**Guarded camera quadcopter, 3.5-inch class (cinewhoop)**

**Who and why**
- Pilots who film by live video, indoors and close to people, walls and vehicles.
- The buyer is a specialist maker selling through dealers. Pilots fit and repair the flight gear themselves, and dealers stock spares.

**Goals and targets**
- 3,000 aircraft a year.
- Four 90 mm propellers, guarded all round.
- Fits a case compartment 240 x 240 mm in plan.
- At most 271 g ready to fly, without battery and action camera.
- Carries an action camera of up to 160 g and a battery of up to 190 g.
- Takes 8.3 N of thrust from each motor.
- A 50 N knock on a guard, from the side, head-on or on a corner, must not bring it into the blades.
- Rotor vibration must be kept out of the action camera's picture. The camera stays attached if its isolation tears.
- The pilot's camera tilts from level to at least 30 degrees up, and holds its setting.
- A broken guard is changed with a hex key, without soldering.
- Flown in dry weather.

**Must fit**
- Motors: 25 mm across, 15.5 mm tall, M2 screws on circles of 9 and 12 mm.
- Propellers: hubs 5.5 mm high.
- Control board and video transmitter: M2 on squares of 25.5 and 20 mm.
- Pilot's camera: 14 or 20 mm wide, one M2 screw each side.
- Action camera: standard three-prong joint with an M5 bolt.
- Battery: six cells, 22.2 V, about 38 x 35 x 75 mm, XT60 plug, 60 A.
- Receiver: 10 x 10 x 3.4 mm. Some pilots use one with a T-shaped antenna.
- Video antenna: 3 mm stem.
- Buzzer: 9 mm across, 5.5 mm long.

## Design

**Design decisions**

1. **Loads in flight.** I allow 648 g in the air: 298 g of aircraft, 190 g of battery and 160 g of camera. Hover then takes 6.4 N, or 1.6 N a rotor, against 8.3 N available. At 55% rotor efficiency that needs about 0.016 N m a motor. The 1960 KV motor gives 0.044 N m at 9 A. Full thrust needs about 0.086 N m, against 0.097 N m at 20 A. Drive is direct, on the motor's own two bearings. If all four motors gave full thrust at once, the action camera would press on its mount with 33.2 / 0.648 x 0.16 = 8 N.

2. **Motors hang under the arms.** With propellers above, their fast wash would strike the arms. Below, the arms stand in the slower inflow, and the guards need no spokes to carry motors. Motor, hub and screw head take 15.5 + 5.5 + 1.3 = 22.3 mm of a 27 mm bay, so nothing that turns reaches below the guards.

3. **The battery lies on the deck.** Between the left and right guards it would sit lower, but 38 mm of pack plus four guard half-widths of 52.3 mm makes 247 mm, over the 240 mm limit. On top, the rotors close up to 105 x 110 mm and the aircraft measures 209.6 x 214.6 mm.

4. **One plate is deck and arms.** Separate arms would add joints where bending peaks. The plate is 3.5 mm aluminium 7075-T6, pocketed 2.7 mm deep from below, which removes a third of its mass. At a rear arm's pocketed section, 8.3 N x 25.5 mm on a modulus of 8.2 mm³ gives 26 MPa, so stiffness governs. Carbon laminate is lighter, but the arms run at 45 degrees, where a 0/90 weave is soft. A solid laminate plate, with its weave turned 45 degrees to run along all four arms, would weigh about 36 g against 42 g here. Those 6 g buy equal stiffness in every direction, but the aircraft is overweight, so this plate must become laminate too. At the same thickness, though, the arm's section would have a second moment of 33 mm⁴ against 18 mm⁴, at about 55 GPa against 72 GPa. That would lift the arms' ringing by some 18%, to 255 to 295 Hz, across the hover speed. The thickness that keeps it clear has to be worked out first.

5. **Two identical guards, one a side.** Four single rings need more fixings, and a one-piece guard makes every repair a whole set. Each guard joins a front and a rear ring, and turning it 180 degrees fits it to the other side. The 93 mm bore clears the propeller by 1.5 mm, and by about 1.4 mm at the one standoff boss that stands slightly into each duct. The section is a 10.5 mm high polycarbonate channel with 2 mm walls, open below, with a 7 mm bell mouth for the inflow.

6. **Standoffs clamp the plates and trap the guards.** Screws through the guards would lose tension as the plastic creeps. Six 27 mm standoffs run from plate to plate instead. Their feet pass through the guards, and a 6 mm collar holds each guard down. One M3 screw per guard enters a threaded insert that sits flush on the bottom plate.

7. **The action camera floats on three hollow silicone balls.** A rigid mount would pass on rotor vibration. Three balls always share the load, while a fourth could hang idle. They button into the deck and a 2 mm damper plate. An M2.5 screw runs through each 4.5 mm bore with 1 mm of room around it, so the camera stays captive if a ball tears. The prongs are TPU, and a sole under them bears on the damper plate to limit nodding.

8. **Soft fittings at nose and tail.** TPU takes crash blows, and its sleeves grip the standoffs with 0.2 mm of interference, so these parts need no screws. The nose bracket's slotted ears stand 20 mm apart. Metal bushes fill the room beside a 14 mm camera and let the washers squeeze the ears by a fixed amount. That friction has to hold tilt and position. The tail holder carries the receiver and two slanted antenna tubes, and a small holder on the bottom plate carries the buzzer.

9. **Bottom plate and pads.** The bottom plate is 2 mm carbon laminate, cut back along the ducts, out of the wash. Its weave runs straight, because the limbs that hold the guards run lengthwise and sideways. With the damper plate, also laminate, it weighs 15 g; in aluminium the two would weigh 26 g. A 5 mm foam pad under it keeps the screw heads off the ground. A 3 mm dimpled rubber pad and a 12 mm strap hold the battery. A control board on the 20 mm square has its 4.8 mm grommets only 20 - 4.8 = 15.2 mm apart, where the strap passes under the deck, so a 20 mm strap would not fit. Both pads are cut out for either square. With cut-outs for the 25.5 mm square alone, the screw heads of the 20 mm square would foul both pads.

10. **Leads stay out of the blades.** Motor leads run sleeved under the arms, with a tie near each root. The battery leads rise through the rear window and are tied to the rear right arm, so a pull on the plug doesn't reach the solder. The camera's cable and the antenna's coax pass between the paired standoffs. Leads to the bottom plate are plugged and cut short; longer ones would have to be tied.

**Making 3,000 a year**

- Top plate: milled, because of its pockets, then anodised.
- Bottom and damper plates: routed from carbon laminate sheet; every feature goes straight through. In laminate, the top plate would be routed too, with no pockets or anodising.
- Guards: injection moulded in polycarbonate, with 1 degree of draft.
- TPU fittings: injection moulded; slides form the camera slots, the side openings and the action camera's bolt hole.
- Standoffs and camera bushes: turned from 7075 bar.
- Dampers in silicone and battery pad in EPDM: compression moulded.
- Landing pad: die-cut from adhesive-backed foam.
- Strap: cut webbing, with sewn tapes and a steel ring.
- Bought: motors, propellers, electronics, plugs, inserts, screws and ties.

**Assembly and service**

1. Push the standoffs into the nose and tail fittings; fit pilot's camera, receiver and antenna.
2. Screw these and the two side standoffs under the top plate.
3. Button in the dampers and damper plate; add the camera mount with its screws, washers and lock nuts.
4. Fit battery pad, strap, control board and motors; solder and tie the leads.
5. With the aircraft on its back, drop the guards over the standoffs' feet.
6. Fit transmitter and buzzer to the bottom plate, plug the video lead, the camera's cable and the coax into the transmitter, and close with eight M3 screws. Add the landing pad, and plug the video lead into the board through the deck's right side window and the buzzer lead through the front left duct.
7. Fit the propellers last and turn each by hand.

To change a guard, take out the same eight screws and lift the plate 10 mm. That draws the guard off the standoffs' 9.7 mm feet with the leads still plugged in. The guard is 10.5 mm high, so it has to be tilted out, or the plugs pulled for more room.

**Check against the brief**

- Propellers of 90 mm, guarded all round: met, by closed rings 10.5 mm high, with the blade tips 6 to 8.5 mm up inside them.
- Plan within 240 x 240 mm: met, 209.6 x 214.6 mm.
- Mass of 271 g: missed, at an estimated 298 g. A laminate top plate alone would not close the gap: at the same thickness it leaves 298 - 6 = 292 g, and a thicker one would leave more. The guards, about 62 g the pair, are the next place to save, but the knock below leaves nothing to take from them. Will the buyer accept 292 g, plus whatever safer guards add?
- Thrust of 8.3 N a motor: met, 26 MPa in the arm, or 78 MPa if notches triple it, against a fatigue strength of about 160 MPa.
- Total thrust: the board backs off at the plug's 60 A, which leaves about 27 N, four times the flying weight.
- Knock of 50 N: missed. I estimate blade contact at 54 N from the side, which is a thin margin. The laminate bottom plate hardly lowers it, since in its own plane a limb is some forty times stiffer than the guard. A blade that hits the guard can throw splinters at people, so the gap round the blades must grow, at some cost in mass and width; how far has to be worked out for all three directions. The model that follows has neither the wider gap nor the laminate top plate; both, and the buyer's answer on mass, must come before its release.
- Clean picture: to be tested. I expect the arms to ring at 215 to 250 Hz. Hover turns the rotors at about 290 Hz fully loaded and 250 Hz without the action camera, so propeller balance matters, and the laminate plate's thickness must put the ringing clear of both. The camera may nod 2 to 3 degrees under full thrust. The balls' stiffness has to be worked out before release, soft enough to isolate at hover yet stiff enough to limit that nod.
- Camera captive if the isolation tears: met by the three through screws. Their 11.6 mm TPU washers span the deck's 7.5 mm holes, and 8 N on one nut shears its washer at 8 / (3.14 x 5 x 1.5) = 0.3 MPa, against tens for TPU.
- Payload of 160 g and battery of 190 g: lifted, 6.4 N against 27 N of thrust. Whether the balls bear the camera's 8 N without collapsing has to be worked out; the mount's stiffness is to be tested as above.
- Pilot's camera tilt: met with a 14 mm camera, 0 to 35 degrees. A 20 mm camera fits between the ears without bushes; its tilt is to be tested. Holding the setting isn't shown for either, as squeezed TPU relaxes: test the grip that remains and, if it slips, shorten the bushes' necks, or tighten the screws of a 20 mm camera, which has no bushes.
- Guard change: met, with one hex key and no soldering, though all eight screws must come out.
- Dry weather: met with an open bay, which has no sealing.
- Standard interfaces: met, on either square. The tail holder seats the receiver, grips a 3 mm stem in 2.8 mm and has 6 mm eyes for a T antenna; the buzzer sits in 8.8 mm, the M5 bolt in 5.2 mm. The battery lies crosswise, 25 - 19 = 6 mm from the damper plate. The pads' cut-outs clear the screw heads by at least 0.75 mm, and on the 20 mm square the strap has (15.2 - 12) / 2 = 1.6 mm of room to the grommets on each side.

design.py (build123d, millimetres) builds the pieces and their assembly, and ends with product, the parts list, where each made piece names the folder of its shop programs. Its other words: bodies: what moves as one, the first standing still; joins: how the copies of a body hold; joints: a tree, each at 0 in the pose drawn; holds_by: the pair that keeps a setting, or hand, or load; flexible: thin and springy; stops: copies that meet at the end of a range; cables: drawn only; order: each copy with the way it comes from, and how far; show: about six seconds of the product at work; in_place: wound, tied or threaded where it sits; carries: the load of its use; yearly: how many are made in a year; spec: the ratings, loads, sizes and flows of such a product; turn: leaves its place by turning; drives: what moves each axis; tools: tool points with their payload; balances: it walks, flies, swims or balances. Part 1 of 2:

FILE: design.py
"""3.5-inch pusher cinewhoop: the frame kit, fitted with its bought flight gear. x runs from nose to tail."""
import math

from build123d import *


# ---------------------------------------------------------------- layout
ROTOR_X, ROTOR_Y = 52.5, 55
SKID_T, BOTTOM_T, BAY_H, DECK_T = 5, 2, 27, 3.5
GUARD_Z = SKID_T + BOTTOM_T
DECK_Z = GUARD_Z + BAY_H
DECK_TOP = DECK_Z + DECK_T
POST_X, POST_Y, SIDE_POST_Y = 52, 5, 50.5
TIP_Y = 74.5  # the screws that keep each guard on the bottom plate
STACK_PITCH, SMALL_STACK_PITCH = 25.5, 20  # standard flight-stack squares, M2
M2_CLEAR, M25_CLEAR, M3_CLEAR = 2.1, 2.7, 3.2
DRAFT = 1  # on the guards, and on the teal fittings
SLOPE = math.tan(math.radians(DRAFT))
QUARTERS = [(-1, -1), (-1, 1), (1, 1), (1, -1)]
ROTORS = [(i * ROTOR_X, j * ROTOR_Y) for i, j in QUARTERS]
POSTS = [(i * POST_X, j * POST_Y) for i, j in QUARTERS] + [(0, -SIDE_POST_Y), (0, SIDE_POST_Y)]
TIPS = [(0, -TIP_Y), (0, TIP_Y)]
STACK = [(i * STACK_PITCH / 2, j * STACK_PITCH / 2) for i, j in QUARTERS]
SMALL_STACK = [(i * SMALL_STACK_PITCH / 2, j * SMALL_STACK_PITCH / 2) for i, j in QUARTERS]
DAMPER_X, DAMPER_Y, REAR_DAMPER_X = -57, 21.3, -31.5
DAMPERS = [(DAMPER_X, -DAMPER_Y), (DAMPER_X, DAMPER_Y), (REAR_DAMPER_X, 0)]

# ---------------------------------------------------------------- top plate; corners are (x, y, radius)
NOSE_X = -57.5
ARM_ANGLE = 45
ARM_EDGE = [(-10, 3.8, 4), (-5, 7, 2), (4.5, 7, 2), (9.8, 0, 8)]  # along and across the arm, from the rotor's axis
MOTOR_CIRCLES, SHAFT_RELIEF_D = (9, 12), 4.5  # standard M2 motor patterns
TAIL_EDGE = [(54, 0, 1.5), (58.8, 4.3, 4), (33, 28.6, 3)]
SIDE_EDGE = [(25.8, 35.3, 3), (0, 55.7, 4), (-25.8, 35.3, 3)]
NOSE_EDGE = [(-41, 37, 4), (-53.5, 28.3, 5), (-63.8, 28.3, 6.5), (-63.8, 16.5, 5), (NOSE_X, 11.5, 3)]
SIDE_WINDOW = [(0, 46.8, 2), (19.8, 30, 3), (13, 22, 3), (-13, 22, 3), (-19.8, 30, 3)]
REAR_WINDOW = [(26, 22.5, 3), (47.7, 4.5, 1.5)]
FRONT_WINDOW = [(-25, 9.5, 3), (-25, 18.5, 4), (-34.5, 28, 4), (-48, 23, 4), (-51.5, 12, 4), (-44, 5.5, 4)]
STRAP_SLOT_X, STRAP_SLOT_L, STRAP_SLOT_W = 17.1, 14, 3.4  # for 12 webbing, which passes between the grommets of either square
SIDE_SLOT_Y, SIDE_SLOT_L, SIDE_SLOT_W = 14.5, 17, 4
VENT_X, VENT_L, VENT_W = 3.3, 19, 3
SLOT_R, PLATE_CHAMFER = 1, 0.3
POCKET_DEPTH, POCKET_R = 2.7, 1.5  # pockets in the underside take a third off the aluminium plate's mass
QUARTER_POCKETS = [[(4.6, 50.5), (1.8, 46.9), (20, 31.5), (23.2, 35.8)]]  # side braces
SIDE_POCKETS = [[(29, 21.7), (47, 6.8), (50.5, 10.4), (33.2, 26.6)], [(-50.3, 23.8), (-36, 29.2), (-40.5, 35), (-50.3, 28.7)],  # tail and nose braces
                [(-13, 17.6), (13, 17.6), (13, 20.9), (-13, 20.9)], [(-56.3, 8.5), (-52, 8.5), (-52, 15.3), (-56.3, 15.3)]]
MIDDLE_POCKETS = [[(-20, 15), (-23.8, 15)], [(20, 15), (24.8, 15)], [(-37.5, 4.8), (-48.8, 4.4)],
                  [(14.2, 7.8), (7.6, 7.8), (7.6, 11.3), (-7.6, 11.3), (-7.6, 7.8), (-14.2, 7.8)]]
ARM_POCKETS = [(-1, [(-9, 2.5), (-36, 3.6)]), (-1, [(-37.5, 3.4), (-51.5, 3.4)]), (1, [(-9, 2.5), (-27, 3)]), (1, [(-40, 3), (-51.5, 3)])]  # along and across

# ---------------------------------------------------------------- bottom plate and landing pad
BOTTOM_EDGE = [(55.7, 8.3, 2), (5.8, 8.3, 46.5), (5.8, 57, 20), (4.4, 78.4, 3)]
BOTTOM_SIDE_WINDOW = [(0, 39, 1), (4.5, 28, 20), (11.5, 18, 1), (3.2, 18, 1), (2.4, 21.6, 2.2)]
BOTTOM_END_WINDOW = [(16, 2.3, 1), (24, 2.3, 1), (24, 7, 1.5), (16, 12.8, 1)]
BOTTOM_NOSE_WINDOW = [(-33, 0, 1), (-38.5, 3, 1), (-38.5, -3, 1)]
BOTTOM_HEX_AF, LUG_Y = 21, 19
BOTTOM_SLOTS = [(0, 62.5, 5.5, 15), (44, 0, 7, 9)]  # x, y, width and length; they lighten the plate under the guards
DRAIN_X, DRAIN_D = 32.5, 9
SKID_EDGE, SKID_HOLE_D = [(21, 17.6, 2), (13.2, 26, 2)], 5

# ---------------------------------------------------------------- guard, about the middle between its rings; -y is outboard
GUARD_H, GUARD_WALL = 10.5, 2  # a channel, open below
BORE_R, LIP_R, RIM_R = 46.5, 7, 1
RING_FLAT, RING_CORNER_R = 52.3, 18  # the octagon's flats, from the rotor's axis
CROTCH_ANGLE, CROTCH_R = 35, 2.5  # the V between the rings, inboard
STRUT_Y, STRUT_W, STRUT_SOLID_L, WINDOW_APEX_R, WINDOW_R = -44.3, 3.5, 33, 5, 2.5
NOTCH_H, NOTCH_RAMP, NOTCH_R = 4, 3, 1.5  # between the feet
NOTCHES = [(-135, 12, -6), *[(angle, 25.5, 0) for angle in (-90, -45, 0, 45)]]  # angle, length and shift along the flat; the first is behind the strut
RIB_T, RIB_ANGLES = 2.2, (-112.5, -67.5, -22.5, 22.5, 67.5)
BOSS_D, BOSS_SHIFT, BOSS_BORE, BOSS_LEAD_IN = 7.5, 0.2, 4.7, 0.25  # round a standoff's foot, set off from the duct
INSERT_BOSS_D, INSERT_WELL_D = 9, 6
INSERT_D, INSERT_L = 4, 8  # M3 heat-set insert, flush below so that the bottom plate bears on it
INSERT_WELL_H = GUARD_H - INSERT_L
GUARD_TOP = GUARD_Z + GUARD_H

# ---------------------------------------------------------------- standoff
# It runs from plate to plate, so that the screws clamp only the plates, not the guards; its foot locates the guard, and a sunk collar keeps that down
POST_D, POST_L, POST_CHAMFER, POST_THREAD_L = 4.5, BAY_H, 0.2, 7.5
COLLAR_D, COLLAR_T, COLLAR_PLAY = 6, 0.8, 0.3
FOOT_L, SHANK_L = GUARD_H - COLLAR_T, POST_L - GUARD_H
POST_THREAD, POST_PITCH = 3, 0.5
POST_GROOVES, POST_GROOVE_W, POST_GROOVE_D = (1.5, 2.8), 0.5, 4.2  # from each end of the shank
POST_GROOVE_ZS = sorted(z for g in POST_GROOVES for z in (GUARD_H + g, POST_L - g))

# ---------------------------------------------------------------- camera isolator
BALL_D, BALL_H, BALL_SEAT_D = 14.4, 7.5, 11
NECK_D, DAMPER_BORE_D, BALL_ROOM_D = 7.5, 4.5, 10.4
FLANGE_D, FLANGE_T = 11.6, 1
SHELF_Z, SHELF_T = DECK_TOP + BALL_H, 2
SHELF_EDGE = [(-58.7, 7.8, 2), (-62.2, 11, 2), (-62.2, 15.5, 2), (-63.6, 17.5, 3), (-63.6, 27.9, 6.3), (-52.6, 27.9, 6), (-43, 12.5, 20), (-25, 5.2, 6)]
ACCESS_X, ACCESS_D = -52.7, 4.4  # a driver reaches the front standoffs' screws through these, ahead of the prongs
ACCESS = [(ACCESS_X, -POST_Y), (ACCESS_X, POST_Y)]
WASHER_D, WASHER_T = 11.6, 1.5
MOUNT_Z, MOUNT_T, MOUNT_RIM_R = SHELF_Z + SHELF_T + FLANGE_T, 3, 0.6
MOUNT_EDGE = [(-58.5, 7.8, 1), (-61.7, 10.8, 1), (-61.7, 16.5, 1), (-62.7, 18.5, 3), (-62.7, 27, 5.4), (-53, 27, 5), (-43.6, 11.8, 20), (-26.2, 4.6, 5)]
MOUNT_SOLE = [(-56, 12.5, 1.5), (-47, 12.5, 1.5), (-38.5, 6.5, 1.5)]  # bears on the damper plate, so that the prongs don't nod
PRONG_X, PRONG_W, PRONG_H, PRONG_TOP_R, PRONG_ROOT_R, PRONG_SIDE_R = -44.7, 10.8, 13.2, 4, 4, 1.5
EDGE_R = 0.5  # on prongs, clip and ears
PRONG_SPAN, PRONG_MID_T, PRONG_GAP, PRONG_LEAN = 19, 3, 3.2, 0.15  # standard action camera fingers, at their roots
BOLT_H, BOLT_D, NUT_AF, NUT_POCKET = 7.8, 5.2, 7.6, 3  # M5 bolt; the pocket grips its ISO 4032 nut, 7.8 to 8 across the flats
CLIP_X, CLIP_Y, CLIP_T, CLIP_W, CLIP_H, CLIP_HOLE_W, CLIP_HOLE_H = -52, 15.8, 3.4, 9, 7.4, 4.4, 5.2  # eye for the camera's power lead

# ---------------------------------------------------------------- camera bracket, buzzer holder, tail holder
GRIP = 0.2  # every soft seat is this much under what it holds
SLEEVE_D, SLEEVE_BORE, SLEEVE_RELIEF_D = 7.6, POST_D - GRIP, POST_D + GRIP
BAR_H, BAR_T, TONGUE_X, TONGUE_W, TONGUE_T = 6, 3.5, -56.3, 5, 3
EAR_GAP, EAR_T = 20, 2.2  # for cameras 14 to 20 wide
EAR_EDGE = [(-47, DECK_Z - BAR_H, 0), (-68, DECK_Z - BAR_H, 3), (-73.8, 31.8, 2), (-73.8, 35.8, 2), (-60, 35.8, 1), (-59, DECK_Z, 0), (-47, DECK_Z, 0)]  # x, z
TILT_X, TILT_Z, EAR_SLOT_L, EAR_SLOT_W, TILT_RANGE = -64, 32, 9, 3.4, 35
BUSH_D, BUSH_L, BUSH_NECK_D, BUSH_NECK_L = 6, 3, EAR_SLOT_W - 0.2, EAR_T - 0.4  # the short neck sets the ear's squeeze
BUZZER_X, BUZZER_Z, BUZZER_D, BUZZER_L = -30.5, 16.6, 9, 5.5  # a standard 9 x 5.5 buzzer
HOLDER_L, HOLDER_W, HOLDER_SCREW_X, HOLDER_PILOT_D = 7, 11.2, -31.5, 1.7
TAIL_L, TAIL_W, TAIL_H, TAIL_GRIP_L = 12.4, 17.9, 7.6, 5
TAIL_WALL = 1.6  # cored out from below
EYE_X, EYE_Y, EYE_Z, EYE_D, EYE_BORE, EYE_T, EYE_TOP_T, EYE_STEM_W = 60.7, 4.5, 40.7, 10.8, 6, 4.3, 3.4, 6.8  # for a T antenna, which this receiver doesn't need
EYE_RIM_R = 0.8
TUBE_END, TUBE_WAY, TUBE_L, TUBE_D, TUBE_BORE, TUBE_DEPTH = (65.8, 11, 34.4), (0.5, 0.6, 0.6), 8, 5.6, 2.8, 11  # for video antennas with stems of 3
CRADLE_X, CRADLE_TOP, CRADLE_H, CRADLE_WALL = 45.8, 32.8, 4.6, 1.3  # the collar of the receiver's pocket
RECEIVER_T, RECEIVER_W, RECEIVER_H, RECEIVER_Z, TRAY_LIP = 3.4, 10, 10, 20.8, 1.5  # it stands in a tray below the collar
CRADLE_SLOT_W, BEAD_D, BEAD_L, BEAD_OUT = 6, 1.2, 5, 0.4  # a slot in the tray passes its plug, and two beads snap over it

# ---------------------------------------------------------------- battery pad and strap
PAD_T, PAD_EDGE = 3, [(12.4, 7.5, 1), (7.5, 7.5, 1), (7.5, 12.4, 1)]  # clears the board's screw heads on either square
DIMPLE, DIMPLE_PITCH, DIMPLE_DEPTH = 1, 1.6, 0.8
STRAP_W, STRAP_T, STRAP_R = 12, 1.2, 1.8
PILE_T, HOOK_T, TAPE_SETBACK = 1.5, 0.8, 5  # loop and hook tape, sewn end to end on one face, which the fold brings together
LOOP_WIRE, LOOP_W, LOOP_L, LOOP_R = 2, 16, 9.7, 2.2
LOOP_X, LOOP_Z, LOOP_LEAN = -23.2, 52.8, 35
ARCH_X, ARCH_Z, ARCH_R = -1, 53.7, 19
LAP_X, LAP_Z, LAP_R, LAP_PITCH = -STRAP_SLOT_X - 4.4, 38.5, 4, STRAP_T + 0.05
STITCH_L, STITCH_W, THREAD_D = 7.5, 8, 0.4  # a box with a cross, through both plies of the lap
STRAP_TURNS = [  # x, z, radius of the webbing's middle; negative turns clockwise
    (-16.2, 37.8, 0), (LAP_X, LAP_Z, LAP_R + LAP_PITCH), (-19.05, 49.55, -2.5),  # the fixed end lies back on the strap, box-stitched
    (LOOP_X, LOOP_Z, STRAP_R), (LAP_X, LAP_Z, -LAP_R),
    (STRAP_R - STRAP_SLOT_X - 0.4, DECK_Z + 1.1, STRAP_R), (STRAP_SLOT_X - STRAP_R, DECK_Z + 1.1, STRAP_R),
    (STRAP_SLOT_X + 4, 38.4, -4), (14.6, 48.9, 8), (ARCH_X, ARCH_Z, ARCH_R),
    (-29.3, 60.9, -2.4), (ARCH_X, ARCH_Z, -ARCH_R - STRAP_T - PILE_T - HOOK_T), (26.4, 51.2, 0)]

# ---------------------------------------------------------------- flight gear, which the builder adds to the kit
MOTOR_BASE_D, MOTOR_BASE_T, MOTOR_TUBE_D, MOTOR_H = 16, 3, 8.6, 15.5
STATOR_D, STATOR_H, STATOR_Z, SLOTS, POLES = 20, 6, 5.5, 12, 14
BELL_D, BELL_WALL, BELL_END_Z, BELL_END_T, BELL_HUB_D, AIR_GAP = 25, 0.9, 13, 1.5, 9, 0.2
SHAFT_D, PILOT_D, PILOT_L, PROP_SCREW_PITCH = 3, 1.5, 4, 5  # standard T-mount
BEARING_D, BEARING_W, BEARING_ZS = 7, 3, (1.2, 9)
KV, PACK_VOLTS, STEADY_AMPS, PEAK_AMPS = 1960, 22.2, 9, 20
THRUST = 8.3  # newtons, the most that such a motor gives
PROP_HUB_D, PROP_HUB_H, PROP_Z = 9.6, 5.5, DECK_Z - MOTOR_H
BLADE = [(3.9, 4.5, 46, 1.6), (17.5, 10.5, 31, 1.2), (31, 12, 21, 0.9), (44.8, 7.5, 15, 0.6)]  # radius, chord, angle, thickness
BOARD_W, BOARD_T, BOARD_Z, BOARD_HOLE_D = 33, 1.6, 28.5, 3
GROMMET_D, GROMMET_LIP = 4.8, 1.8
SOLDER_T, PAD_IN = 0.3, 1.5  # pads lie this far inside the board's edge
MOTOR_PADS, BATTERY_PAD_YS = (2.4, 5.2, 8), (-7.4, -2.4)  # along the edge
USB_X, USB_TAB = 9, 6.5  # off centre, so that a USB-C plug, 12.4 wide, passes the side standoff
SOCKET_H, SOCKET_L, PLUG_IN, PLUG_OUT, PLUG_GRIP = 2.9, 4.3, 3, 2, 0.04  # keyed 1 mm connectors, JST SH, which hold by friction
VTX_W, VTX_H = 30, 11
CAMERA_W, CAMERA_BACK, CAMERA_FRONT, CAMERA_PLUG_L, LENS_D, LENS_L = 14, 3, 5, 4.2, 10, 8
XT_T, XT_W, XT_L, XT_PITCH, XT_SHEATH_L = 8.2, 15.6, 16, 7.2, 6  # XT60, with a sheath over its solder cups
PIGTAIL_R, PIGTAIL_TURN, PIGTAIL_RISE = 14.5, 135, 6  # from the tie it curls toward the end of the pack
CAP_D, CAP_L, CAP_LEG, CAP_LEG_PITCH = 8, 11.5, 1, 3.5
COAX_PLUG_D, COAX_BORE, COAX_GRIP = 3, 2.4, 0.01  # MMCX
M2_WASHER_T = 0.3  # ISO 7089
LEAD_D, LEAD_PITCH, MAIN_LEAD_D = 1.8, 1.9, 3.2  # 20 and 14 AWG in silicone
BRAID_FROM, BRAID_TO, BRAID_W, BRAID_H, BRAID_WALL = -45.3, -15, 6.4, 2.5, 0.3  # along the arm
TIE_AT, TIE_W, TIE_T, TIE_HEAD = -44, 2.5, 1, (5, 3.6, 4.7)
ROOT_EDGES = {-1: (-6.6, 5.6), 1: (-8.2, 5.6)}  # across a front and a rear arm, where its tie goes round
PIGTAIL_TIE_AT, ARM_HALF_W = -26, 4.7
CAP_ACROSS = -(BRAID_W + CAP_D) / 2  # beside the braid, against the rear left arm's root
ANTENNA_D, ANTENNA_IN, ANTENNA_OUT = TUBE_BORE + GRIP, 8, 14  # a quarter wave stands clear


# ================================================================ helpers
def outline(corners):
    """A face through corners (x, y, radius)."""
    with BuildSketch() as face:
        Polygon(*[c[:2] for c in corners], align=None)
        for x, y, radius in corners:
            if radius:
                fillet(face.vertices().sort_by_distance((x, y))[0], radius)
    return face.sketch if face.face().normal_at().Z > 0 else Sketch([-face.face()])


def across_x(corners):
    """The corners and their mirror image in the x axis."""
    return corners + [(x, -y, r) for x, y, r in reversed(corners) if y]


def across_y(corners):
    """The corners and their mirror image in the y axis."""
    return corners + [(-x, y, r) for x, y, r in reversed(corners) if x]


def flipped(corners, i=1, j=1):
    return [(i * x, j * y, r) for x, y, r in corners]


def on_arm(along, across, i=1, j=1):
    """A place measured from the rotor's axis in quarter (i, j)."""
    p = Vector(along, across).rotate(Axis.Z, ARM_ANGLE)
    return i * (ROTOR_X + p.X), j * (ROTOR_Y + p.Y)


def arm_section(along, z, i, j):
    """Upright through an arm: x runs across it as in on_arm, and y is up."""
    return Plane((*on_arm(along, 0, i, j), z), x_dir=(-i, j, 0), z_dir=(j, i, 0)).location


def side_plane(y):
    """Sketches in x and z, which extrude toward -y."""
    return Plane.XZ.offset(-y)


BASE = (Align.CENTER, Align.CENTER, Align.MIN)
HANGING = (Align.CENTER, Align.CENTER, Align.MAX)
MOTOR_HOLES = [(x + d / 2 * i, y + d / 2 * j) for x, y in ROTORS for d in MOTOR_CIRCLES for i, j in ((1, 0), (0, 1), (-1, 0), (0, -1))]


# ================================================================ plates
def top_plate_plan():
    arm = [(*on_arm(u, -v), r) for u, v, r in across_x(ARM_EDGE)]
    with BuildSketch() as plan:
        add(outline(across_x(TAIL_EDGE + arm + SIDE_EDGE + flipped(arm, i=-1)[::-1] + NOSE_EDGE)))
        add(outline(across_x(REAR_WINDOW)), mode=Mode.SUBTRACT)
        for j in (-1, 1):
            add(outline(flipped(SIDE_WINDOW, j=j)), mode=Mode.SUBTRACT)
            add(outline(flipped(FRONT_WINDOW, j=j)), mode=Mode.SUBTRACT)
        with GridLocations(0, 2 * SIDE_SLOT_Y, 1, 2):
            RectangleRounded(SIDE_SLOT_L, SIDE_SLOT_W, SLOT_R, mode=Mode.SUBTRACT)
        with GridLocations(2 * STRAP_SLOT_X, 0, 2, 1):
            RectangleRounded(STRAP_SLOT_W, STRAP_SLOT_L, SLOT_R, mode=Mode.SUBTRACT)
        with GridLocations(2 * VENT_X, 0, 2, 1):
            RectangleRounded(VENT_W, VENT_L, SLOT_R, mode=Mode.SUBTRACT)
    return plan.sketch


def top_plate_pockets():
    def rounded(points):
        return [(x, y, POCKET_R) for x, y in points]

    right = [flipped(rounded(p), i) for p in QUARTER_POCKETS for i in (-1, 1)] + [rounded(p) for p in SIDE_POCKETS]
    right += [[(*on_arm(u, v, i), r) for u, v, r in across_x(rounded(p))] for i, p in ARM_POCKETS]
    with BuildSketch() as pockets:
        for corners in [across_x(rounded(p)) for p in MIDDLE_POCKETS] + [flipped(p, j=j) for p in right for j in (-1, 1)]:
            add(outline(corners))
    return pockets.sketch


TOP_PLATE_HOLES = {M2_CLEAR: STACK + SMALL_STACK + MOTOR_HOLES, M3_CLEAR: POSTS, SHAFT_RELIEF_D: ROTORS, NECK_D: DAMPERS}


def make_top_plate():
    with BuildPart() as plate:
        extrude(top_plate_plan(), DECK_T)
        chamfer(plate.faces().sort_by(Axis.Z)[-1].edges(), PLATE_CHAMFER)
        extrude(top_plate_pockets(), POCKET_DEPTH, dir=(0, 0, 1), mode=Mode.SUBTRACT)
        for d, places in TOP_PLATE_HOLES.items():
            with Locations(*places):
                Hole(d / 2)
    return plate.part


def bottom_plate_plan():
    with BuildSketch() as plan:
        add(outline(across_x(across_y(BOTTOM_EDGE))))
        for j in (-1, 1):
            add(outline(flipped(across_y(BOTTOM_SIDE_WINDOW), j=j)), mode=Mode.SUBTRACT)
        for i, j in QUARTERS:
            add(outline(flipped(BOTTOM_END_WINDOW, i, j)), mode=Mode.SUBTRACT)
        add(outline(BOTTOM_NOSE_WINDOW), mode=Mode.SUBTRACT)
        corners = PolarLocations(BOTTOM_HEX_AF / math.sqrt(3), 6).local_locations
        add(outline([(c.position.X, c.position.Y, SLOT_R) for c in corners]), mode=Mode.SUBTRACT)
        for x, y, width, length in BOTTOM_SLOTS:
            with Locations((x, y), (-x, -y)):
                RectangleRounded(width, length, 2 * SLOT_R, mode=Mode.SUBTRACT)
        with Locations((DRAIN_X, 0)):
            Circle(DRAIN_D / 2, mode=Mode.SUBTRACT)
    return plan.sketch


BOTTOM_PLATE_HOLES = {M2_CLEAR: STACK + SMALL_STACK + [(0, -LUG_Y), (0, LUG_Y)], 2.4: [(HOLDER_SCREW_X, 0)], M3_CLEAR: POSTS + TIPS}


def make_bottom_plate():
    with BuildPart() as plate:
        extrude(bottom_plate_plan(), BOTTOM_T)
        for d, places in BOTTOM_PLATE_HOLES.items():
            with Locations(*places):
                Hole(d / 2)
    return plate.part


def damper_plate_plan():
    return outline(across_x(SHELF_EDGE))


DAMPER_PLATE_HOLES = {ACCESS_D: ACCESS, NECK_D: DAMPERS}


def make_damper_plate():
    with BuildPart() as plate:
        extrude(damper_plate_plan(), SHELF_T)
        for d, places in DAMPER_PLATE_HOLES.items():
            with Locations(*places):
                Hole(d / 2)
    return plate.part


def make_landing_pad():
    middle = (STACK_PITCH + SMALL_STACK_PITCH) / 4
    length = SKID_HOLE_D + (STACK_PITCH - SMALL_STACK_PITCH) / math.sqrt(2)
    with BuildPart() as pad:
        with BuildSketch():
            add(outline(across_x(across_y(SKID_EDGE))))
            for i, j in QUARTERS:  # room for the video transmitter's screw heads, on either square
                with Locations((i * middle, j * middle)):
                    SlotOverall(length, SKID_HOLE_D, rotation=45 * i * j, mode=Mode.SUBTRACT)
        extrude(amount=SKID_T)
    return pad.part


def make_battery_pad():
    with BuildPart() as pad:
        with BuildSketch() as plan:
            add(outline(across_x(across_y(PAD_EDGE))))
            with GridLocations(2 * VENT_X, 0, 2, 1):
                RectangleRounded(VENT_W, VENT_L, SLOT_R, mode=Mode.SUBTRACT)
        extrude(amount=PAD_T)
        face = plan.face()
        grid = [Vector(i, j).rotate(Axis.Z, 45) * DIMPLE_PITCH for i in range(-10, 11) for j in range(-10, 11)]
        with BuildSketch(Plane.XY.offset(PAD_T)):  # non-slip texture
            with Locations([p for p in grid if face.is_inside(p) and min(w.distance_to(p) for w in face.wires()) > 0.9 * DIMPLE]):
                Rectangle(DIMPLE, DIMPLE, rotation=45)
        extrude(amount=-DIMPLE_DEPTH, mode=Mode.SUBTRACT)
    return pad.part


# ================================================================ guard
HALF_FLAT = RING_FLAT * math.tan(math.radians(22.5))
FORK_Y = ROTOR_X - RING_FLAT - HALF_FLAT  # where the two rings' outboard flats meet
GUARD_POSTS = [(-POST_X, ROTOR_Y - POST_Y), (POST_X, ROTOR_Y - POST_Y), (0, ROTOR_Y - SIDE_POST_Y)]
GUARD_BOSSES = [(x, y + BOSS_SHIFT * bool(x)) for x, y in GUARD_POSTS]
GUARD_TIP = (0, ROTOR_Y - TIP_Y)
LEAN = GUARD_H * SLOPE


def ring_corners():
    """One ring, from outboard round to the V inboard: five corners of an octagon, then a circle."""
    a = math.radians(CROTCH_ANGLE)
    octagon = [(-HALF_FLAT, -RING_FLAT), (HALF_FLAT, -RING_FLAT), (RING_FLAT, -HALF_FLAT), (RING_FLAT, HALF_FLAT), (HALF_FLAT, RING_FLAT)]
    return [(ROTOR_X + x, y, RING_CORNER_R) for x, y in octagon] + [
        (ROTOR_X - RING_FLAT * (1 - math.sin(a)) / math.cos(a), RING_FLAT, RING_FLAT),
        (0, (RING_FLAT - ROTOR_X * math.cos(a)) / math.sin(a), CROTCH_R)]


def duct(grow):
    """The room that a propeller runs in, with its bell mouth, grown outward by grow."""
    r, top = BORE_R + grow, GUARD_H - grow
    with BuildPart() as room:
        with BuildSketch(Plane.XZ):
            add(outline([(0, 0, 0), (r, 0, 0), (r + LEAN, top + 0.1, LIP_R - grow), (BORE_R + LIP_R + 1, top + 0.1, 0), (BORE_R + LIP_R + 1, GUARD_H + 1, 0), (0, GUARD_H + 1, 0)]))
        revolve(axis=Axis.Z)
    return room.part


def guard_plan():
    return outline(across_y([(FORK_Y - STRUT_Y, STRUT_Y, WINDOW_R)] + ring_corners()))


def guard_window():
    """Between the rings and the strut, on the guard's top."""
    inner = STRUT_Y + STRUT_W
    return Pos(0, 0, GUARD_H) * outline(across_y([(FORK_Y - inner, inner, WINDOW_R), (0, FORK_Y, WINDOW_APEX_R)]))


def radial_plane(i, angle):
    """Upright, facing away from the axis of ring i; angle 0 looks along the guard, -90 outboard."""
    way = Vector(i * math.cos(math.radians(angle)), math.sin(math.radians(angle)))
    return Plane((i * ROTOR_X, 0, 0), x_dir=way.rotate(Axis.Z, 90), z_dir=way)


def guard_skin():
    """The guard as one solid, before it is cored out."""
    with BuildPart() as skin:
        extrude(guard_plan(), GUARD_H, taper=DRAFT)
        extrude(guard_window(), -GUARD_H, taper=DRAFT, mode=Mode.SUBTRACT)
        fillet(skin.faces().sort_by(Axis.Z)[-1].edges(), RIM_R)
        with GridLocations(2 * ROTOR_X, 0, 2, 1):
            add(duct(0), mode=Mode.SUBTRACT)
        with Locations(*GUARD_BOSSES):
            Cone(BOSS_D / 2 + FOOT_L * SLOPE, BOSS_D / 2, FOOT_L, align=BASE)
        mouth, seat = BOSS_BORE / 2 + LEAN / 2, (COLLAR_D + COLLAR_PLAY) / 2
        with Locations([(x, y, FOOT_L) for x, y in GUARD_POSTS]):  # bore, lead-in and collar seat for each standoff
            Cone(BOSS_BORE / 2, mouth, FOOT_L, align=HANGING, mode=Mode.SUBTRACT)
            Cone(mouth - BOSS_LEAD_IN, mouth + BOSS_LEAD_IN, 2 * BOSS_LEAD_IN, align=HANGING, mode=Mode.SUBTRACT)
            Cone(seat, seat + 0.05, 2 * COLLAR_T, align=BASE, mode=Mode.SUBTRACT)
        with Locations((*GUARD_TIP, GUARD_H)):
            Cone(INSERT_WELL_D / 2 - 0.05, INSERT_WELL_D / 2, INSERT_WELL_H, align=HANGING, mode=Mode.SUBTRACT)
            Cylinder(INSERT_D / 2, GUARD_H, align=HANGING, mode=Mode.SUBTRACT)
    return skin.part


def guard_hollow():
    """What the core takes out from below: the channel between the walls, and the notches between the feet."""
    with BuildPart() as hollow:
        extrude(offset(guard_plan(), -GUARD_WALL, mode=Mode.PRIVATE), GUARD_H - GUARD_WALL, taper=DRAFT)
        extrude(offset(guard_window(), GUARD_WALL, mode=Mode.PRIVATE), -GUARD_H, taper=DRAFT, mode=Mode.SUBTRACT)
        with BuildSketch(Plane((0, STRUT_Y, GUARD_H))):  # the strut stays solid
            Rectangle(STRUT_SOLID_L, 2 * STRUT_W + GUARD_WALL)
        extrude(amount=-GUARD_H, taper=DRAFT, mode=Mode.SUBTRACT)
        with GridLocations(2 * ROTOR_X, 0, 2, 1):
            add(duct(GUARD_WALL), mode=Mode.SUBTRACT)
        rib = outline(across_y([(RIB_T / 2 - LEAN, 0, 0), (RIB_T / 2, GUARD_H, 0)]))
        for i in (-1, 1):
            for angle in RIB_ANGLES:
                extrude(radial_plane(i, angle).offset(BORE_R) * rib, GUARD_H, mode=Mode.SUBTRACT)
            for angle, length, shift in NOTCHES:
                foot = length / 2 + NOTCH_RAMP
                notch = outline(across_y([(foot + 3, -1, 0), (foot + 3, 0, 0), (foot, 0, NOTCH_R), (length / 2, NOTCH_H, NOTCH_R)]))
                extrude(radial_plane(i, angle).offset(RING_FLAT - GUARD_WALL - 1) * Pos(i * shift, 0) * notch, GUARD_WALL + 2)
        with Locations(*GUARD_BOSSES):
            Cone(BOSS_D / 2 - 2 * LEAN, BOSS_D / 2 - LEAN, GUARD_H, align=BASE, mode=Mode.SUBTRACT)
        with Locations(GUARD_TIP):
            Cone(INSERT_BOSS_D / 2, INSERT_BOSS_D / 2 + LEAN, GUARD_H, align=BASE, mode=Mode.SUBTRACT)
    return hollow.part


def make_guard():
    with BuildPart() as guard:
        add(guard_skin())
        add(guard_hollow(), mode=Mode.SUBTRACT)
    return guard.part


def make_standoff():
    with BuildPart() as post:
        Cylinder(POST_D / 2, POST_L, align=BASE)
        chamfer(post.edges().filter_by(GeomType.CIRCLE), POST_CHAMFER)
        with Locations((0, 0, FOOT_L)):
            Cylinder(COLLAR_D / 2, COLLAR_T, align=BASE)
        for z in POST_GROOVE_ZS:
            with BuildSketch(Plane.XY.offset(z)):
                Circle(POST_D)
                Circle(POST_GROOVE_D / 2, mode=Mode.SUBTRACT)
            extrude(amount=POST_GROOVE_W / 2, both=True, mode=Mode.SUBTRACT)
        Hole((POST_THREAD - POST_PITCH) / 2)
        with Locations((0, 0, 0), (0, 0, POST_L - POST_THREAD_L)):  # M3 at each end
            Cylinder(POST_THREAD / 2, POST_THREAD_L, align=BASE, mode=Mode.SUBTRACT)
    return post.part


# ================================================================ camera isolator
def damper_section(hollow=False):
    """Half the section of the ball, or of the room in it; z = 0 is the top plate's upper face."""
    low, high = -DECK_T - FLANGE_T, BALL_H + SHELF_T + FLANGE_T
    with BuildSketch() as section:
        with BuildLine():
            if hollow:
                r, lip = DAMPER_BORE_D / 2, 1.2
                Polyline((r + lip, BALL_H - lip), (r, BALL_H - lip), (r, high), (0, high), (0, low), (r, low), (r, lip), (r + lip, lip))
                ThreePointArc((r + lip, lip), (BALL_ROOM_D / 2, BALL_H / 2), (r + lip, BALL_H - lip))
            else:
                neck, flange, seat = NECK_D / 2, FLANGE_D / 2, BALL_SEAT_D / 2
                Polyline((seat, BALL_H), (neck, BALL_H), (neck, high - FLANGE_T), (flange, high - FLANGE_T), (flange, high), (0, high),
                         (0, low), (flange, low), (flange, -DECK_T), (neck, -DECK_T), (neck, 0), (seat, 0))
                ThreePointArc((seat, 0), (BALL_D / 2, BALL_H / 2), (seat, BALL_H))
        make_face()
    return Plane.XZ * section.sketch


def make_damper():
    with BuildPart() as damper:
        revolve(damper_section(), Axis.Z)
        revolve(damper_section(hollow=True), Axis.Z, mode=Mode.SUBTRACT)
    return damper.part


def make_damper_washer():
    with BuildPart() as washer:
        Cylinder(WASHER_D / 2, WASHER_T, align=BASE)
        Hole(M25_CLEAR / 2)
    return washer.part


BOLT_PLANE = Plane((PRONG_X, -PRONG_SPAN / 2, MOUNT_T + BOLT_H), x_dir=(1, 0, 0), z_dir=(0, -1, 0))


def clip_hole():
    return Pos(CLIP_X, CLIP_Y, MOUNT_T) * (Plane.YZ * outline(across_y([(CLIP_HOLE_W / 2, 0.3, 0), (CLIP_HOLE_W / 2, CLIP_HOLE_H, 2)])))


def prong_comb():
    """The three prongs as seen from the front, in y and z."""
    middle, inner, outer = PRONG_MID_T / 2, PRONG_MID_T / 2 + PRONG_GAP, PRONG_SPAN / 2
    top, root, foot = MOUNT_T + PRONG_H, MOUNT_T - 0.1, outer + PRONG_SIDE_R + 0.5
    return outline(across_y([(foot, 0, 0), (foot, root, 0), (outer, root, PRONG_SIDE_R), (outer - PRONG_H * SLOPE, top, 0), (inner + PRONG_LEAN, top, 0),
                             (inner, root, 0), (middle, root, 0), (middle - PRONG_LEAN, top, 0)]))


def make_action_camera_mount():
    top, half = MOUNT_T + PRONG_H, PRONG_W / 2
    foot = half + PRONG_ROOT_R + 0.5
    with BuildPart() as prongs:
        side = outline(across_y([(foot, 1, 0), (foot, MOUNT_T - 0.2, 0), (half + PRONG_H * SLOPE, MOUNT_T - 0.2, PRONG_ROOT_R), (half, top - 0.01, PRONG_TOP_R)]))
        extrude(Pos(PRONG_X, 0, 0) * (Plane.XZ * side), PRONG_SPAN, both=True)
        extrude(Plane.YZ.offset(PRONG_X) * prong_comb(), 2 * PRONG_W, both=True, mode=Mode.INTERSECT)
        fillet(prongs.edges().filter_by(lambda edge: edge.center().Z > MOUNT_T + PRONG_ROOT_R and edge.bounding_box().size.Y < EDGE_R), EDGE_R)
        extrude(offset(outline(across_x(MOUNT_EDGE[-4:])), -MOUNT_RIM_R - 0.1, mode=Mode.PRIVATE), top, taper=DRAFT, mode=Mode.INTERSECT)
    with BuildPart() as mount:
        extrude(outline(across_x(MOUNT_EDGE)), MOUNT_T)
        draft(mount.faces().sort_by(Axis.Z)[1:-1], Plane.XY, DRAFT)
        fillet(mount.edges().group_by(Axis.Z)[-1], MOUNT_RIM_R)
        add(prongs.part)
        extrude(outline(across_x(MOUNT_SOLE)), -FLANGE_T, taper=DRAFT)
        with Locations(BOLT_PLANE):
            Cylinder(BOLT_D / 2, PRONG_SPAN, align=HANGING, mode=Mode.SUBTRACT)
        with BuildSketch(BOLT_PLANE):
            RegularPolygon(NUT_AF / 2, 6, major_radius=False)
        extrude(amount=-NUT_POCKET, taper=DRAFT, mode=Mode.SUBTRACT)
        with BuildSketch(Plane.XY.offset(MOUNT_T - 1)):
            with Locations((CLIP_X, CLIP_Y)):
                RectangleRounded(CLIP_T, CLIP_W, 0.6)
        clip = extrude(amount=CLIP_H + 1, taper=DRAFT, mode=Mode.PRIVATE)
        add(clip.solid().fillet(EDGE_R * 0.8, clip.edges().group_by(Axis.Z)[-1]))
        extrude(clip_hole(), CLIP_T, both=True, mode=Mode.SUBTRACT)
        with Locations(*DAMPERS):
            Hole(M25_CLEAR / 2)
        with Locations([(x, y, -FLANGE_T) for x, y in ACCESS]):
            Cone(ACCESS_D / 2, ACCESS_D / 2 + top * SLOPE / 2, top, align=BASE, mode=Mode.SUBTRACT)
    return mount.part


# ================================================================ nose and tail fittings, drawn in their places
def ear_slot():
    with BuildSketch() as slot:
        SlotOverall(EAR_SLOT_L, EAR_SLOT_W)
    return Pos(TILT_X, 0, TILT_Z) * (Plane.XZ * slot.sketch)


def make_camera_bracket():
    top, reach = max(z for _, z, _ in EAR_EDGE), min(x for x, _, _ in EAR_EDGE) - 1
    with BuildPart() as bracket:
        with BuildSketch(Plane.XY.offset(top)):
            half, back = EAR_GAP / 2, NOSE_X + BAR_T
            add(outline(across_x([(TONGUE_X, TONGUE_W / 2 + 0.3, 0), (NOSE_X, TONGUE_W / 2 + 0.3, 0), (NOSE_X, half, 0), (reach, half, 0), (reach, half + EAR_T, 0),
                                  (back, half + EAR_T, 1), (back, POST_Y + SLEEVE_D / 2, 0.5), (SLEEVE_D / 2 - POST_X, POST_Y + SLEEVE_D / 2, SLEEVE_D / 2)])))
        extrude(amount=-2 * BAR_H, taper=DRAFT)
        extrude(Plane.XZ * outline(EAR_EDGE), EAR_GAP, both=True, mode=Mode.INTERSECT)
        cheeks = bracket.faces().filter_by(lambda face: face.center().X < NOSE_X - 1 and abs(face.normal_at().Y) > 0.9)
        fillet(cheeks.edges().filter_by(lambda edge: edge.center().X < NOSE_X - 1), EDGE_R)
        with BuildSketch(Plane.XY.offset(DECK_Z - BAR_H + 0.5)):  # the tongue shields the gap between the standoffs
            with Locations((TONGUE_X + 0.2, 0)):
                RectangleRounded(TONGUE_T, TONGUE_W, 0.6, align=(Align.MIN, Align.CENTER))
        extrude(amount=BAR_H - SHANK_L, taper=DRAFT)
        extrude(ear_slot(), EAR_GAP, both=True, mode=Mode.SUBTRACT)
        with Locations(*POSTS[:2]):
            Cylinder(SLEEVE_BORE / 2, DECK_Z, align=BASE, mode=Mode.SUBTRACT)
    return bracket.part


def make_camera_bush():
    """Fills the room beside a camera 14 wide, and turns with it in the ear's slot."""
    with BuildPart() as bush:
        Cylinder(BUSH_D / 2, BUSH_L, align=BASE)
        Cylinder(BUSH_NECK_D / 2, BUSH_L + BUSH_NECK_L, align=BASE)
        Hole(M2_CLEAR / 2)
    return bush.part


def make_buzzer_holder():
    with BuildPart() as holder:
        with BuildSketch(Plane.YZ.offset(BUZZER_X + HOLDER_L / 2)):
            add(outline(across_y([(HOLDER_W / 2, GUARD_Z - 1, 0), (HOLDER_W / 2, BUZZER_Z + HOLDER_W / 2, HOLDER_W / 2 - 0.1)])))
        extrude(amount=-HOLDER_L, taper=DRAFT)
        split(bisect_by=Plane.XY.offset(GUARD_Z))
        with Locations(Plane((BUZZER_X, 0, BUZZER_Z), z_dir=(1, 0, 0))):
            Cylinder((BUZZER_D - GRIP) / 2, HOLDER_L, mode=Mode.SUBTRACT)
        with Locations((HOLDER_SCREW_X, 0, GUARD_Z)):
            Cylinder(HOLDER_PILOT_D / 2, BUZZER_Z - GUARD_Z, align=BASE, mode=Mode.SUBTRACT)
    return holder.part


def eye_plane(j):
    """On the eye's inner face, looking outward."""
    return Plane((EYE_X, j * EYE_Y, EYE_Z), x_dir=(0, 0, 1), z_dir=(0, j, 0))


def tube_plane(j):
    return Plane((TUBE_END[0], j * TUBE_END[1], TUBE_END[2]), z_dir=(TUBE_WAY[0], j * TUBE_WAY[1], TUBE_WAY[2]))


def receiver_room():
    """The pocket from its floor up, less the two beads, and the slot through the floor."""
    t, w = RECEIVER_T - GRIP, RECEIVER_W - GRIP
    with BuildPart() as room:
        with Locations((CRADLE_X, 0, RECEIVER_Z)):
            Box(t, w, CRADLE_TOP - RECEIVER_Z, align=BASE)
            Box(t, CRADLE_SLOT_W, CRADLE_WALL, align=HANGING)
        with Locations((CRADLE_X, 0, RECEIVER_Z + RECEIVER_H + BEAD_D / 2)):
            with GridLocations(t + BEAD_D - 2 * BEAD_OUT, 0, 2, 1):
                Cylinder(BEAD_D / 2, BEAD_L, rotation=(90, 0, 0), mode=Mode.SUBTRACT)
    return room.part


def cradle_window():
    """Open to the front and both sides, between the tray and the collar."""
    low, high = RECEIVER_Z + TRAY_LIP, CRADLE_TOP - CRADLE_H
    back = CRADLE_X + (RECEIVER_T - GRIP) / 2
    return Pos(back, 0, low) * Box(2 * RECEIVER_T, TAIL_W, high - low, align=(Align.MAX, Align.CENTER, Align.MIN), mode=Mode.PRIVATE)


def tail_hollow():
    """Open below; the antennas' leads come out into it."""
    with BuildPart() as hollow:
        with BuildSketch(Plane.XY.offset(DECK_Z - TAIL_H - 1)):
            with Locations((POST_X + TAIL_L - TAIL_WALL, 0)):
                RectangleRounded(TAIL_L - TAIL_WALL - SLEEVE_D / 2 - 0.2, TAIL_W - 2 * TAIL_WALL, 0.8, align=(Align.MAX, Align.CENTER))
        extrude(amount=TAIL_H + 1 - TAIL_WALL, taper=DRAFT)
    return hollow.part


def make_tail_holder():
    with BuildPart() as holder:
        with BuildSketch(Plane.XY.offset(DECK_Z)):
            with Locations((POST_X, 0)):
                RectangleRounded(TAIL_L, TAIL_W, 1, align=(Align.MIN, Align.CENTER))
        extrude(amount=-TAIL_H, taper=DRAFT)
        with Locations([(x, y, GUARD_TOP) for x, y in POSTS[2:4]]):
            Cone(SLEEVE_D / 2 - SHANK_L * SLOPE, SLEEVE_D / 2, SHANK_L, align=BASE)
        with BuildSketch(Plane.XY.offset(CRADLE_TOP)):
            with Locations((CRADLE_X - RECEIVER_T / 2 - CRADLE_WALL, 0)):
                RectangleRounded(POST_X - CRADLE_X + RECEIVER_T, RECEIVER_W + 2 * CRADLE_WALL, 0.8, align=(Align.MIN, Align.CENTER))
        extrude(amount=RECEIVER_Z - CRADLE_WALL - CRADLE_TOP, taper=DRAFT)
        add([receiver_room(), cradle_window()], mode=Mode.SUBTRACT)
        for j in (-1, 1):
            with BuildPart() as eye:
                with BuildSketch(eye_plane(j)):
                    Circle(EYE_D / 2)
                    Rectangle(EYE_Z - DECK_Z + 1, EYE_STEM_W, align=(Align.MAX, Align.CENTER))
                extrude(amount=EYE_T, taper=DRAFT)
                wedge = outline([(0, -EYE_D, 0), (EYE_T, -EYE_D, 0), (EYE_T, DECK_Z - EYE_Z, 0), (EYE_TOP_T, EYE_D / 2 + 1, 0), (EYE_D * SLOPE, EYE_D / 2 + 1, 0), (0, DECK_Z - EYE_Z, 0)])
                extrude(Plane(eye_plane(j).origin, x_dir=(0, j, 0), z_dir=(j, 0, 0)) * wedge, EYE_D, both=True, mode=Mode.INTERSECT)
                with Locations(eye_plane(j)):
                    Cone(EYE_BORE / 2, EYE_BORE / 2 + EYE_T * SLOPE, EYE_T, align=BASE, mode=Mode.SUBTRACT)
                cheek = eye.faces().filter_by(GeomType.PLANE).sort_by(lambda face: j * face.center().Y)[-2:].sort_by(SortBy.AREA)[-1]
                fillet(cheek.edges().filter_by(lambda edge: edge.center().Z > DECK_Z + 0.1), EYE_RIM_R)
            with Locations(tube_plane(j)):
                Cylinder(TUBE_D / 2, TUBE_L, align=HANGING)
        add(tail_hollow(), mode=Mode.SUBTRACT)
        with Locations([(x, y, DECK_Z - TAIL_GRIP_L) for x, y in POSTS[2:4]]):  # each sleeve grips only at its top
            Cylinder(SLEEVE_BORE / 2, TAIL_GRIP_L, align=BASE, mode=Mode.SUBTRACT)
            Cone(SLEEVE_RELIEF_D / 2 + 0.1, SLEEVE_RELIEF_D / 2 - 0.05, SHANK_L, align=HANGING, mode=Mode.SUBTRACT)
            Cone(SLEEVE_RELIEF_D / 2 - 0.05, SLEEVE_BORE / 2, 0.5, align=BASE, mode=Mode.SUBTRACT)
        with Locations(tube_plane(-1), tube_plane(1)):
            Cylinder(TUBE_BORE / 2, TUBE_DEPTH, align=HANGING, mode=Mode.SUBTRACT)
    return holder.part


# ================================================================ strap
def strap_runs():
    """The straight runs between the turns: start, end and heading of each."""
    runs = []
    for (x0, z0, r0), (x1, z1, r1) in zip(STRAP_TURNS, STRAP_TURNS[1:]):
        heading = math.atan2(z1 - z0, x1 - x0) - math.asin((r1 - r0) / math.hypot(x1 - x0, z1 - z0))
        way = Vector(math.cos(heading), math.sin(heading))
        right = way.rotate(Axis.Z, -90)
        runs.append((Vector(x0, z0) + right * r0, Vector(x1, z1) + right * r1, way))
    return runs


def band(runs, near, far):
    """The strap's width of what lies from near to far on the right of these runs."""
    with BuildPart() as strip:
        with BuildSketch(Plane.XZ):
            with BuildLine():
                sides = [[(a + w.rotate(Axis.Z, -90) * by, b + w.rotate(Axis.Z, -90) * by, w) for a, b, w in runs] for by in (near, far)]
                for side in sides:
                    for a, b, _ in side:
                        Line(a, b)
                    for (_, end, way), (start, _, _) in zip(side, side[1:]):
                        TangentArc(end, start, tangent=way)
                Line(sides[0][0][0], sides[1][0][0])
                Line(sides[0][-1][1], sides[1][-1][1])
            make_face()
        extrude(amount=STRAP_W / 2, both=True)
    return strip.part


def make_strap():
    return band(strap_runs(), -STRAP_T / 2, STRAP_T / 2)


def make_loop_tape():
    """On the outside of the arch, up to the fold."""
    *rise, (start, end, way) = strap_runs()[-5:-2]
    return band([*rise, (start, end - way * TAPE_SETBACK, way)], STRAP_T / 2, STRAP_T / 2 + PILE_T)


def make_hook_tape():
    """Under the free end, from the fold on."""
    (start, end, way), tip = strap_runs()[-2:]
    return band([(start + way * TAPE_SETBACK, end, way), tip], STRAP_T / 2, STRAP_T / 2 + HOOK_T)

def make_box_stitch():
    """The thread as it lies on one face of the lap."""
    with BuildPart() as stitch:
        with BuildSketch():
            Rectangle(STITCH_L, STITCH_W)
            Rectangle(STITCH_L - 2 * THREAD_D, STITCH_W - 2 * THREAD_D, mode=Mode.SUBTRACT)
            for i in (-1, 1):
                Rectangle(THREAD_D, math.hypot(STITCH_L, STITCH_W) - 2 * THREAD_D, rotation=i * math.degrees(math.atan2(STITCH_L, STITCH_W)))
        extrude(amount=THREAD_D)
    return stitch.part


def lap_faces():
    start, end, way = (Vector(v.X, 0, v.Y) for v in strap_runs()[1])
    out = way.rotate(Axis.Y, 90)
    middle = (start + end - out * LAP_PITCH) / 2
    return [Plane(middle + out * side * (LAP_PITCH + STRAP_T) / 2, x_dir=way, z_dir=out * side).location for side in (-1, 1)]


def make_strap_loop():
    with BuildPart() as loop:
        with BuildLine() as path:
            FilletPolyline((0, -LOOP_W / 2), (0, LOOP_W / 2), (LOOP_L, LOOP_W / 2), (LOOP_L, -LOOP_W / 2), radius=LOOP_R, close=True)
        with BuildSketch(Plane(path.wire() @ 0, z_dir=path.wire() % 0)):
            Circle(LOOP_WIRE / 2)
        sweep(path=path.wire())
    return loop.part


# ================================================================ flight gear, bought
MOTOR_SCREWS = [(MOTOR_CIRCLES[1] / 2 * i, MOTOR_CIRCLES[1] / 2 * j) for i, j in ((1, 0), (0, 1), (-1, 0), (0, -1))]
PROP_SCREWS = [(-PROP_SCREW_PITCH / 2, 0), (PROP_SCREW_PITCH / 2, 0)]


def make_motor_base():
    with BuildPart() as base:
        with BuildSketch() as foot:
            Circle(MOTOR_BASE_D / 2)
            with PolarLocations(MOTOR_BASE_D * 0.65, 4, 45):
                Circle(MOTOR_BASE_D / 4, mode=Mode.SUBTRACT)
            fillet(foot.vertices(), 1)
        extrude(amount=MOTOR_BASE_T)
        Cylinder(MOTOR_TUBE_D / 2, BEARING_ZS[1] + BEARING_W, align=BASE)
        Hole(BEARING_D / 2 - 0.6)
        Cylinder(BEARING_D / 2, BEARING_ZS[0] + BEARING_W, align=BASE, mode=Mode.SUBTRACT)
        with Locations((0, 0, BEARING_ZS[1])):
            Cylinder(BEARING_D / 2, BEARING_W, align=BASE, mode=Mode.SUBTRACT)
        with Locations(*MOTOR_SCREWS):
            Hole(1)
    return base.part


def make_motor_stator():
    with BuildPart() as stator:
        with BuildSketch(Plane.XY.offset(STATOR_Z)):
            Circle(STATOR_D / 2)
            Circle(MOTOR_TUBE_D / 2, mode=Mode.SUBTRACT)
            with PolarLocations(STATOR_D * 0.42, SLOTS, 180 / SLOTS):
                Rectangle(STATOR_D * 0.28, 0.6, mode=Mode.SUBTRACT)
        extrude(amount=STATOR_H)
        for k in range(SLOTS):  # a coil on each tooth
            with BuildSketch(Plane.YZ.rotated((0, 0, 360 * k / SLOTS)).offset(STATOR_D * 0.3)):
                with Locations((0, STATOR_Z + STATOR_H / 2)):
                    SlotOverall(STATOR_H + 2.2, 2.4, rotation=90)
            extrude(amount=STATOR_D * 0.16)
    return stator.part


def make_motor_bearing():
    with BuildPart() as bearing:
        Cylinder(BEARING_D / 2, BEARING_W, align=BASE)
        Hole(SHAFT_D / 2)
    return bearing.part


def make_motor_bell():
    with BuildPart() as bell:
        with BuildSketch(Plane.XY.offset(STATOR_Z)):
            Circle(BELL_D / 2)
        extrude(amount=BELL_END_Z + BELL_END_T - STATOR_Z)
        chamfer(bell.edges().group_by(Axis.Z)[-1], 0.6)
        Cylinder(BELL_D / 2 - BELL_WALL, BELL_END_Z, align=BASE, mode=Mode.SUBTRACT)
        with BuildSketch(Plane.XY.offset(STATOR_Z)):  # magnets
            Circle(BELL_D / 2 - BELL_WALL)
            Circle(STATOR_D / 2 + AIR_GAP, mode=Mode.SUBTRACT)
            with PolarLocations(STATOR_D / 2, POLES):
                Rectangle(5, 0.8, mode=Mode.SUBTRACT)
        extrude(amount=STATOR_H)
        with BuildSketch(Plane.XY.offset(BELL_END_Z)):  # cooling windows
            with PolarLocations(8, 6):
                RegularPolygon(3.2, 6)
            with PolarLocations(10.2, 6, 30):
                RegularPolygon(1.4, 3, rotation=180)
        extrude(amount=BELL_END_T, mode=Mode.SUBTRACT)
        with Locations((0, 0, MOTOR_H)):
            Cylinder(BELL_HUB_D / 2, 3.3, align=HANGING)
            Cylinder(SHAFT_D / 2 - 0.02, MOTOR_H - 0.2, align=HANGING)
            Cylinder(PILOT_D / 2, PILOT_L, align=BASE)
            with Locations(*PROP_SCREWS):
                Cylinder(1, 3.3, align=HANGING, mode=Mode.SUBTRACT)
        with Locations((0, 0, BEARING_ZS[0] - 0.05)):  # the shaft's retaining ring
            Cylinder(SHAFT_D / 2 + 0.6, 0.6, align=HANGING)
    return bell.part


def make_propeller(hand):
    """Three blades, 90 across; hand 1 lifts when it turns anticlockwise from above. The hub hangs from z = 0."""
    with BuildPart() as blade:
        for radius, chord, angle, thickness in BLADE:
            with BuildSketch(Plane.YZ.offset(radius)):
                with Locations((0, -PROP_HUB_H / 2 - radius / 30)):
                    SlotOverall(chord, thickness, rotation=hand * angle)
        loft()
    with BuildPart() as propeller:
        Cylinder(PROP_HUB_D / 2, PROP_HUB_H, align=HANGING)
        with PolarLocations(0, 3, 90):
            add(blade.part)
        Hole(PILOT_D / 2 + 0.02)
        with Locations(*PROP_SCREWS):
            Hole(M2_CLEAR / 2)
    return propeller.part


def mouth(point, way):
    """At a socket's mouth, looking out of it; x runs along its row of pins."""
    return Plane(point, x_dir=Vector(way).rotate(Axis.Z, 90), z_dir=way)


BOARD_EDGE, VTX_EDGE, SOCKET_Z, VTX_SOCKET_Z = BOARD_W / 2, VTX_W / 2, BOARD_Z - SOCKET_H / 2, GUARD_Z + 4
BOARD_SOCKETS = {"video": (mouth((-4.5, BOARD_EDGE, SOCKET_Z), (0, 1, 0)), 6), "buzzer": (mouth((-BOARD_EDGE, -5, SOCKET_Z), (-1, 0, 0)), 2),
                 "receiver": (mouth((6, 1.5, SOCKET_Z), (1, 0, 0)), 4)}
VTX_SOCKETS = {"video": (mouth((7, VTX_EDGE, VTX_SOCKET_Z), (0, 1, 0)), 6), "camera": (mouth((-VTX_EDGE, 0, VTX_SOCKET_Z + 4), (-1, 0, 0)), 6)}
COAX_SOCKET = mouth((VTX_EDGE, 5, VTX_SOCKET_Z), (1, 0, 0))


def motor_pad(i, j, phase):
    """Where that pad lies, and the way out over its edge: the left motors share the left edge, the right ones take the ends."""
    if j < 0:
        return Vector(i * MOTOR_PADS[phase], PAD_IN - BOARD_EDGE), Vector(0, -1)
    return Vector(i * (BOARD_EDGE - PAD_IN), MOTOR_PADS[2 - phase]), Vector(i, 0)


def plug_section(pins):
    """Two corners are cut off, so that it goes in one way only."""
    half = (pins + 1) / 2
    return outline(across_y([(half, -1, 0), (half, 0.5, 0), (half - 0.5, 1, 0)]))


def make_loom_plug(pins):
    with BuildPart() as plug:
        extrude(offset(plug_section(pins), PLUG_GRIP / 2, kind=Kind.INTERSECTION, mode=Mode.PRIVATE), -PLUG_IN)
        Box(pins + 2, 2.6, PLUG_OUT, align=BASE)
    return plug.part


def make_control_board():
    """Flight controller and four speed controllers: transistors face the deck; logic, sockets and the leads' pads face the open bay."""
    with BuildPart() as board:
        with BuildSketch():
            RectangleRounded(BOARD_W, BOARD_W, 3)
            with Locations((USB_X, BOARD_EDGE)):
                RectangleRounded(10, 2 * USB_TAB, 1)
            with Locations(*STACK):
                Circle(BOARD_HOLE_D / 2, mode=Mode.SUBTRACT)
        extrude(amount=BOARD_T)
        with Locations((0, 0, BOARD_T)):
            with GridLocations(3.6, 3.8, 6, 4):  # six transistors a motor
                Box(3.1, 3.3, 0.9, align=BASE)
            with GridLocations(8, 21, 2, 2):  # their gate drivers
                Box(4, 4, 0.9, align=BASE)
        for x, y, length, width, height in [(-5, 4, 10, 10, 1.5), (2, -8, 9.7, 5, 1.1), (4, 11.5, 4.5, 4.5, 2.5), (-3, -3.2, 3, 3, 0.9), (-7.5, -7, 4, 4, 1), (4, -3.5, 6, 3, 1)]:
            with Locations((x, y, 0)):  # processor, display chip, choke, gyroscope, regulators
                Box(length, width, height, align=HANGING)
        with Locations([Plane(place, x_dir=way) for place, way in (motor_pad(i, j, phase) for i, j in QUARTERS for phase in range(3))]):
            Box(2 * PAD_IN, 2, SOLDER_T, align=HANGING)
        with Locations([(BOARD_EDGE - 2.5, y, BOARD_T / 2) for y in BATTERY_PAD_YS]):  # plated through: pigtail below, capacitor above
            Box(5, 4, BOARD_T + 2 * SOLDER_T)
        for place, pins in BOARD_SOCKETS.values():
            here = Pos(0, 0, -BOARD_Z) * place.location
            with Locations(here):
                Box(pins + 2, SOCKET_H, SOCKET_L, align=HANGING)
            extrude(here * plug_section(pins), -PLUG_IN, mode=Mode.SUBTRACT)
        with BuildSketch(side_plane(BOARD_EDGE + USB_TAB + 0.6)):  # USB-C socket
            with Locations((USB_X, -1.5)):
                SlotOverall(9, 3.2)
                SlotOverall(8.3, 2.5, mode=Mode.SUBTRACT)
        extrude(amount=7)
    return board.part


def make_grommet():
    with BuildPart() as grommet:
        with Locations((0, 0, -GROMMET_LIP)):
            Cylinder(GROMMET_D / 2, DECK_Z - BOARD_Z + GROMMET_LIP, align=BASE)
        with BuildSketch():
            Circle(GROMMET_D)
            Circle(BOARD_HOLE_D / 2, mode=Mode.SUBTRACT)
        extrude(amount=BOARD_T, mode=Mode.SUBTRACT)
        Hole(M2_CLEAR / 2)
    return grommet.part
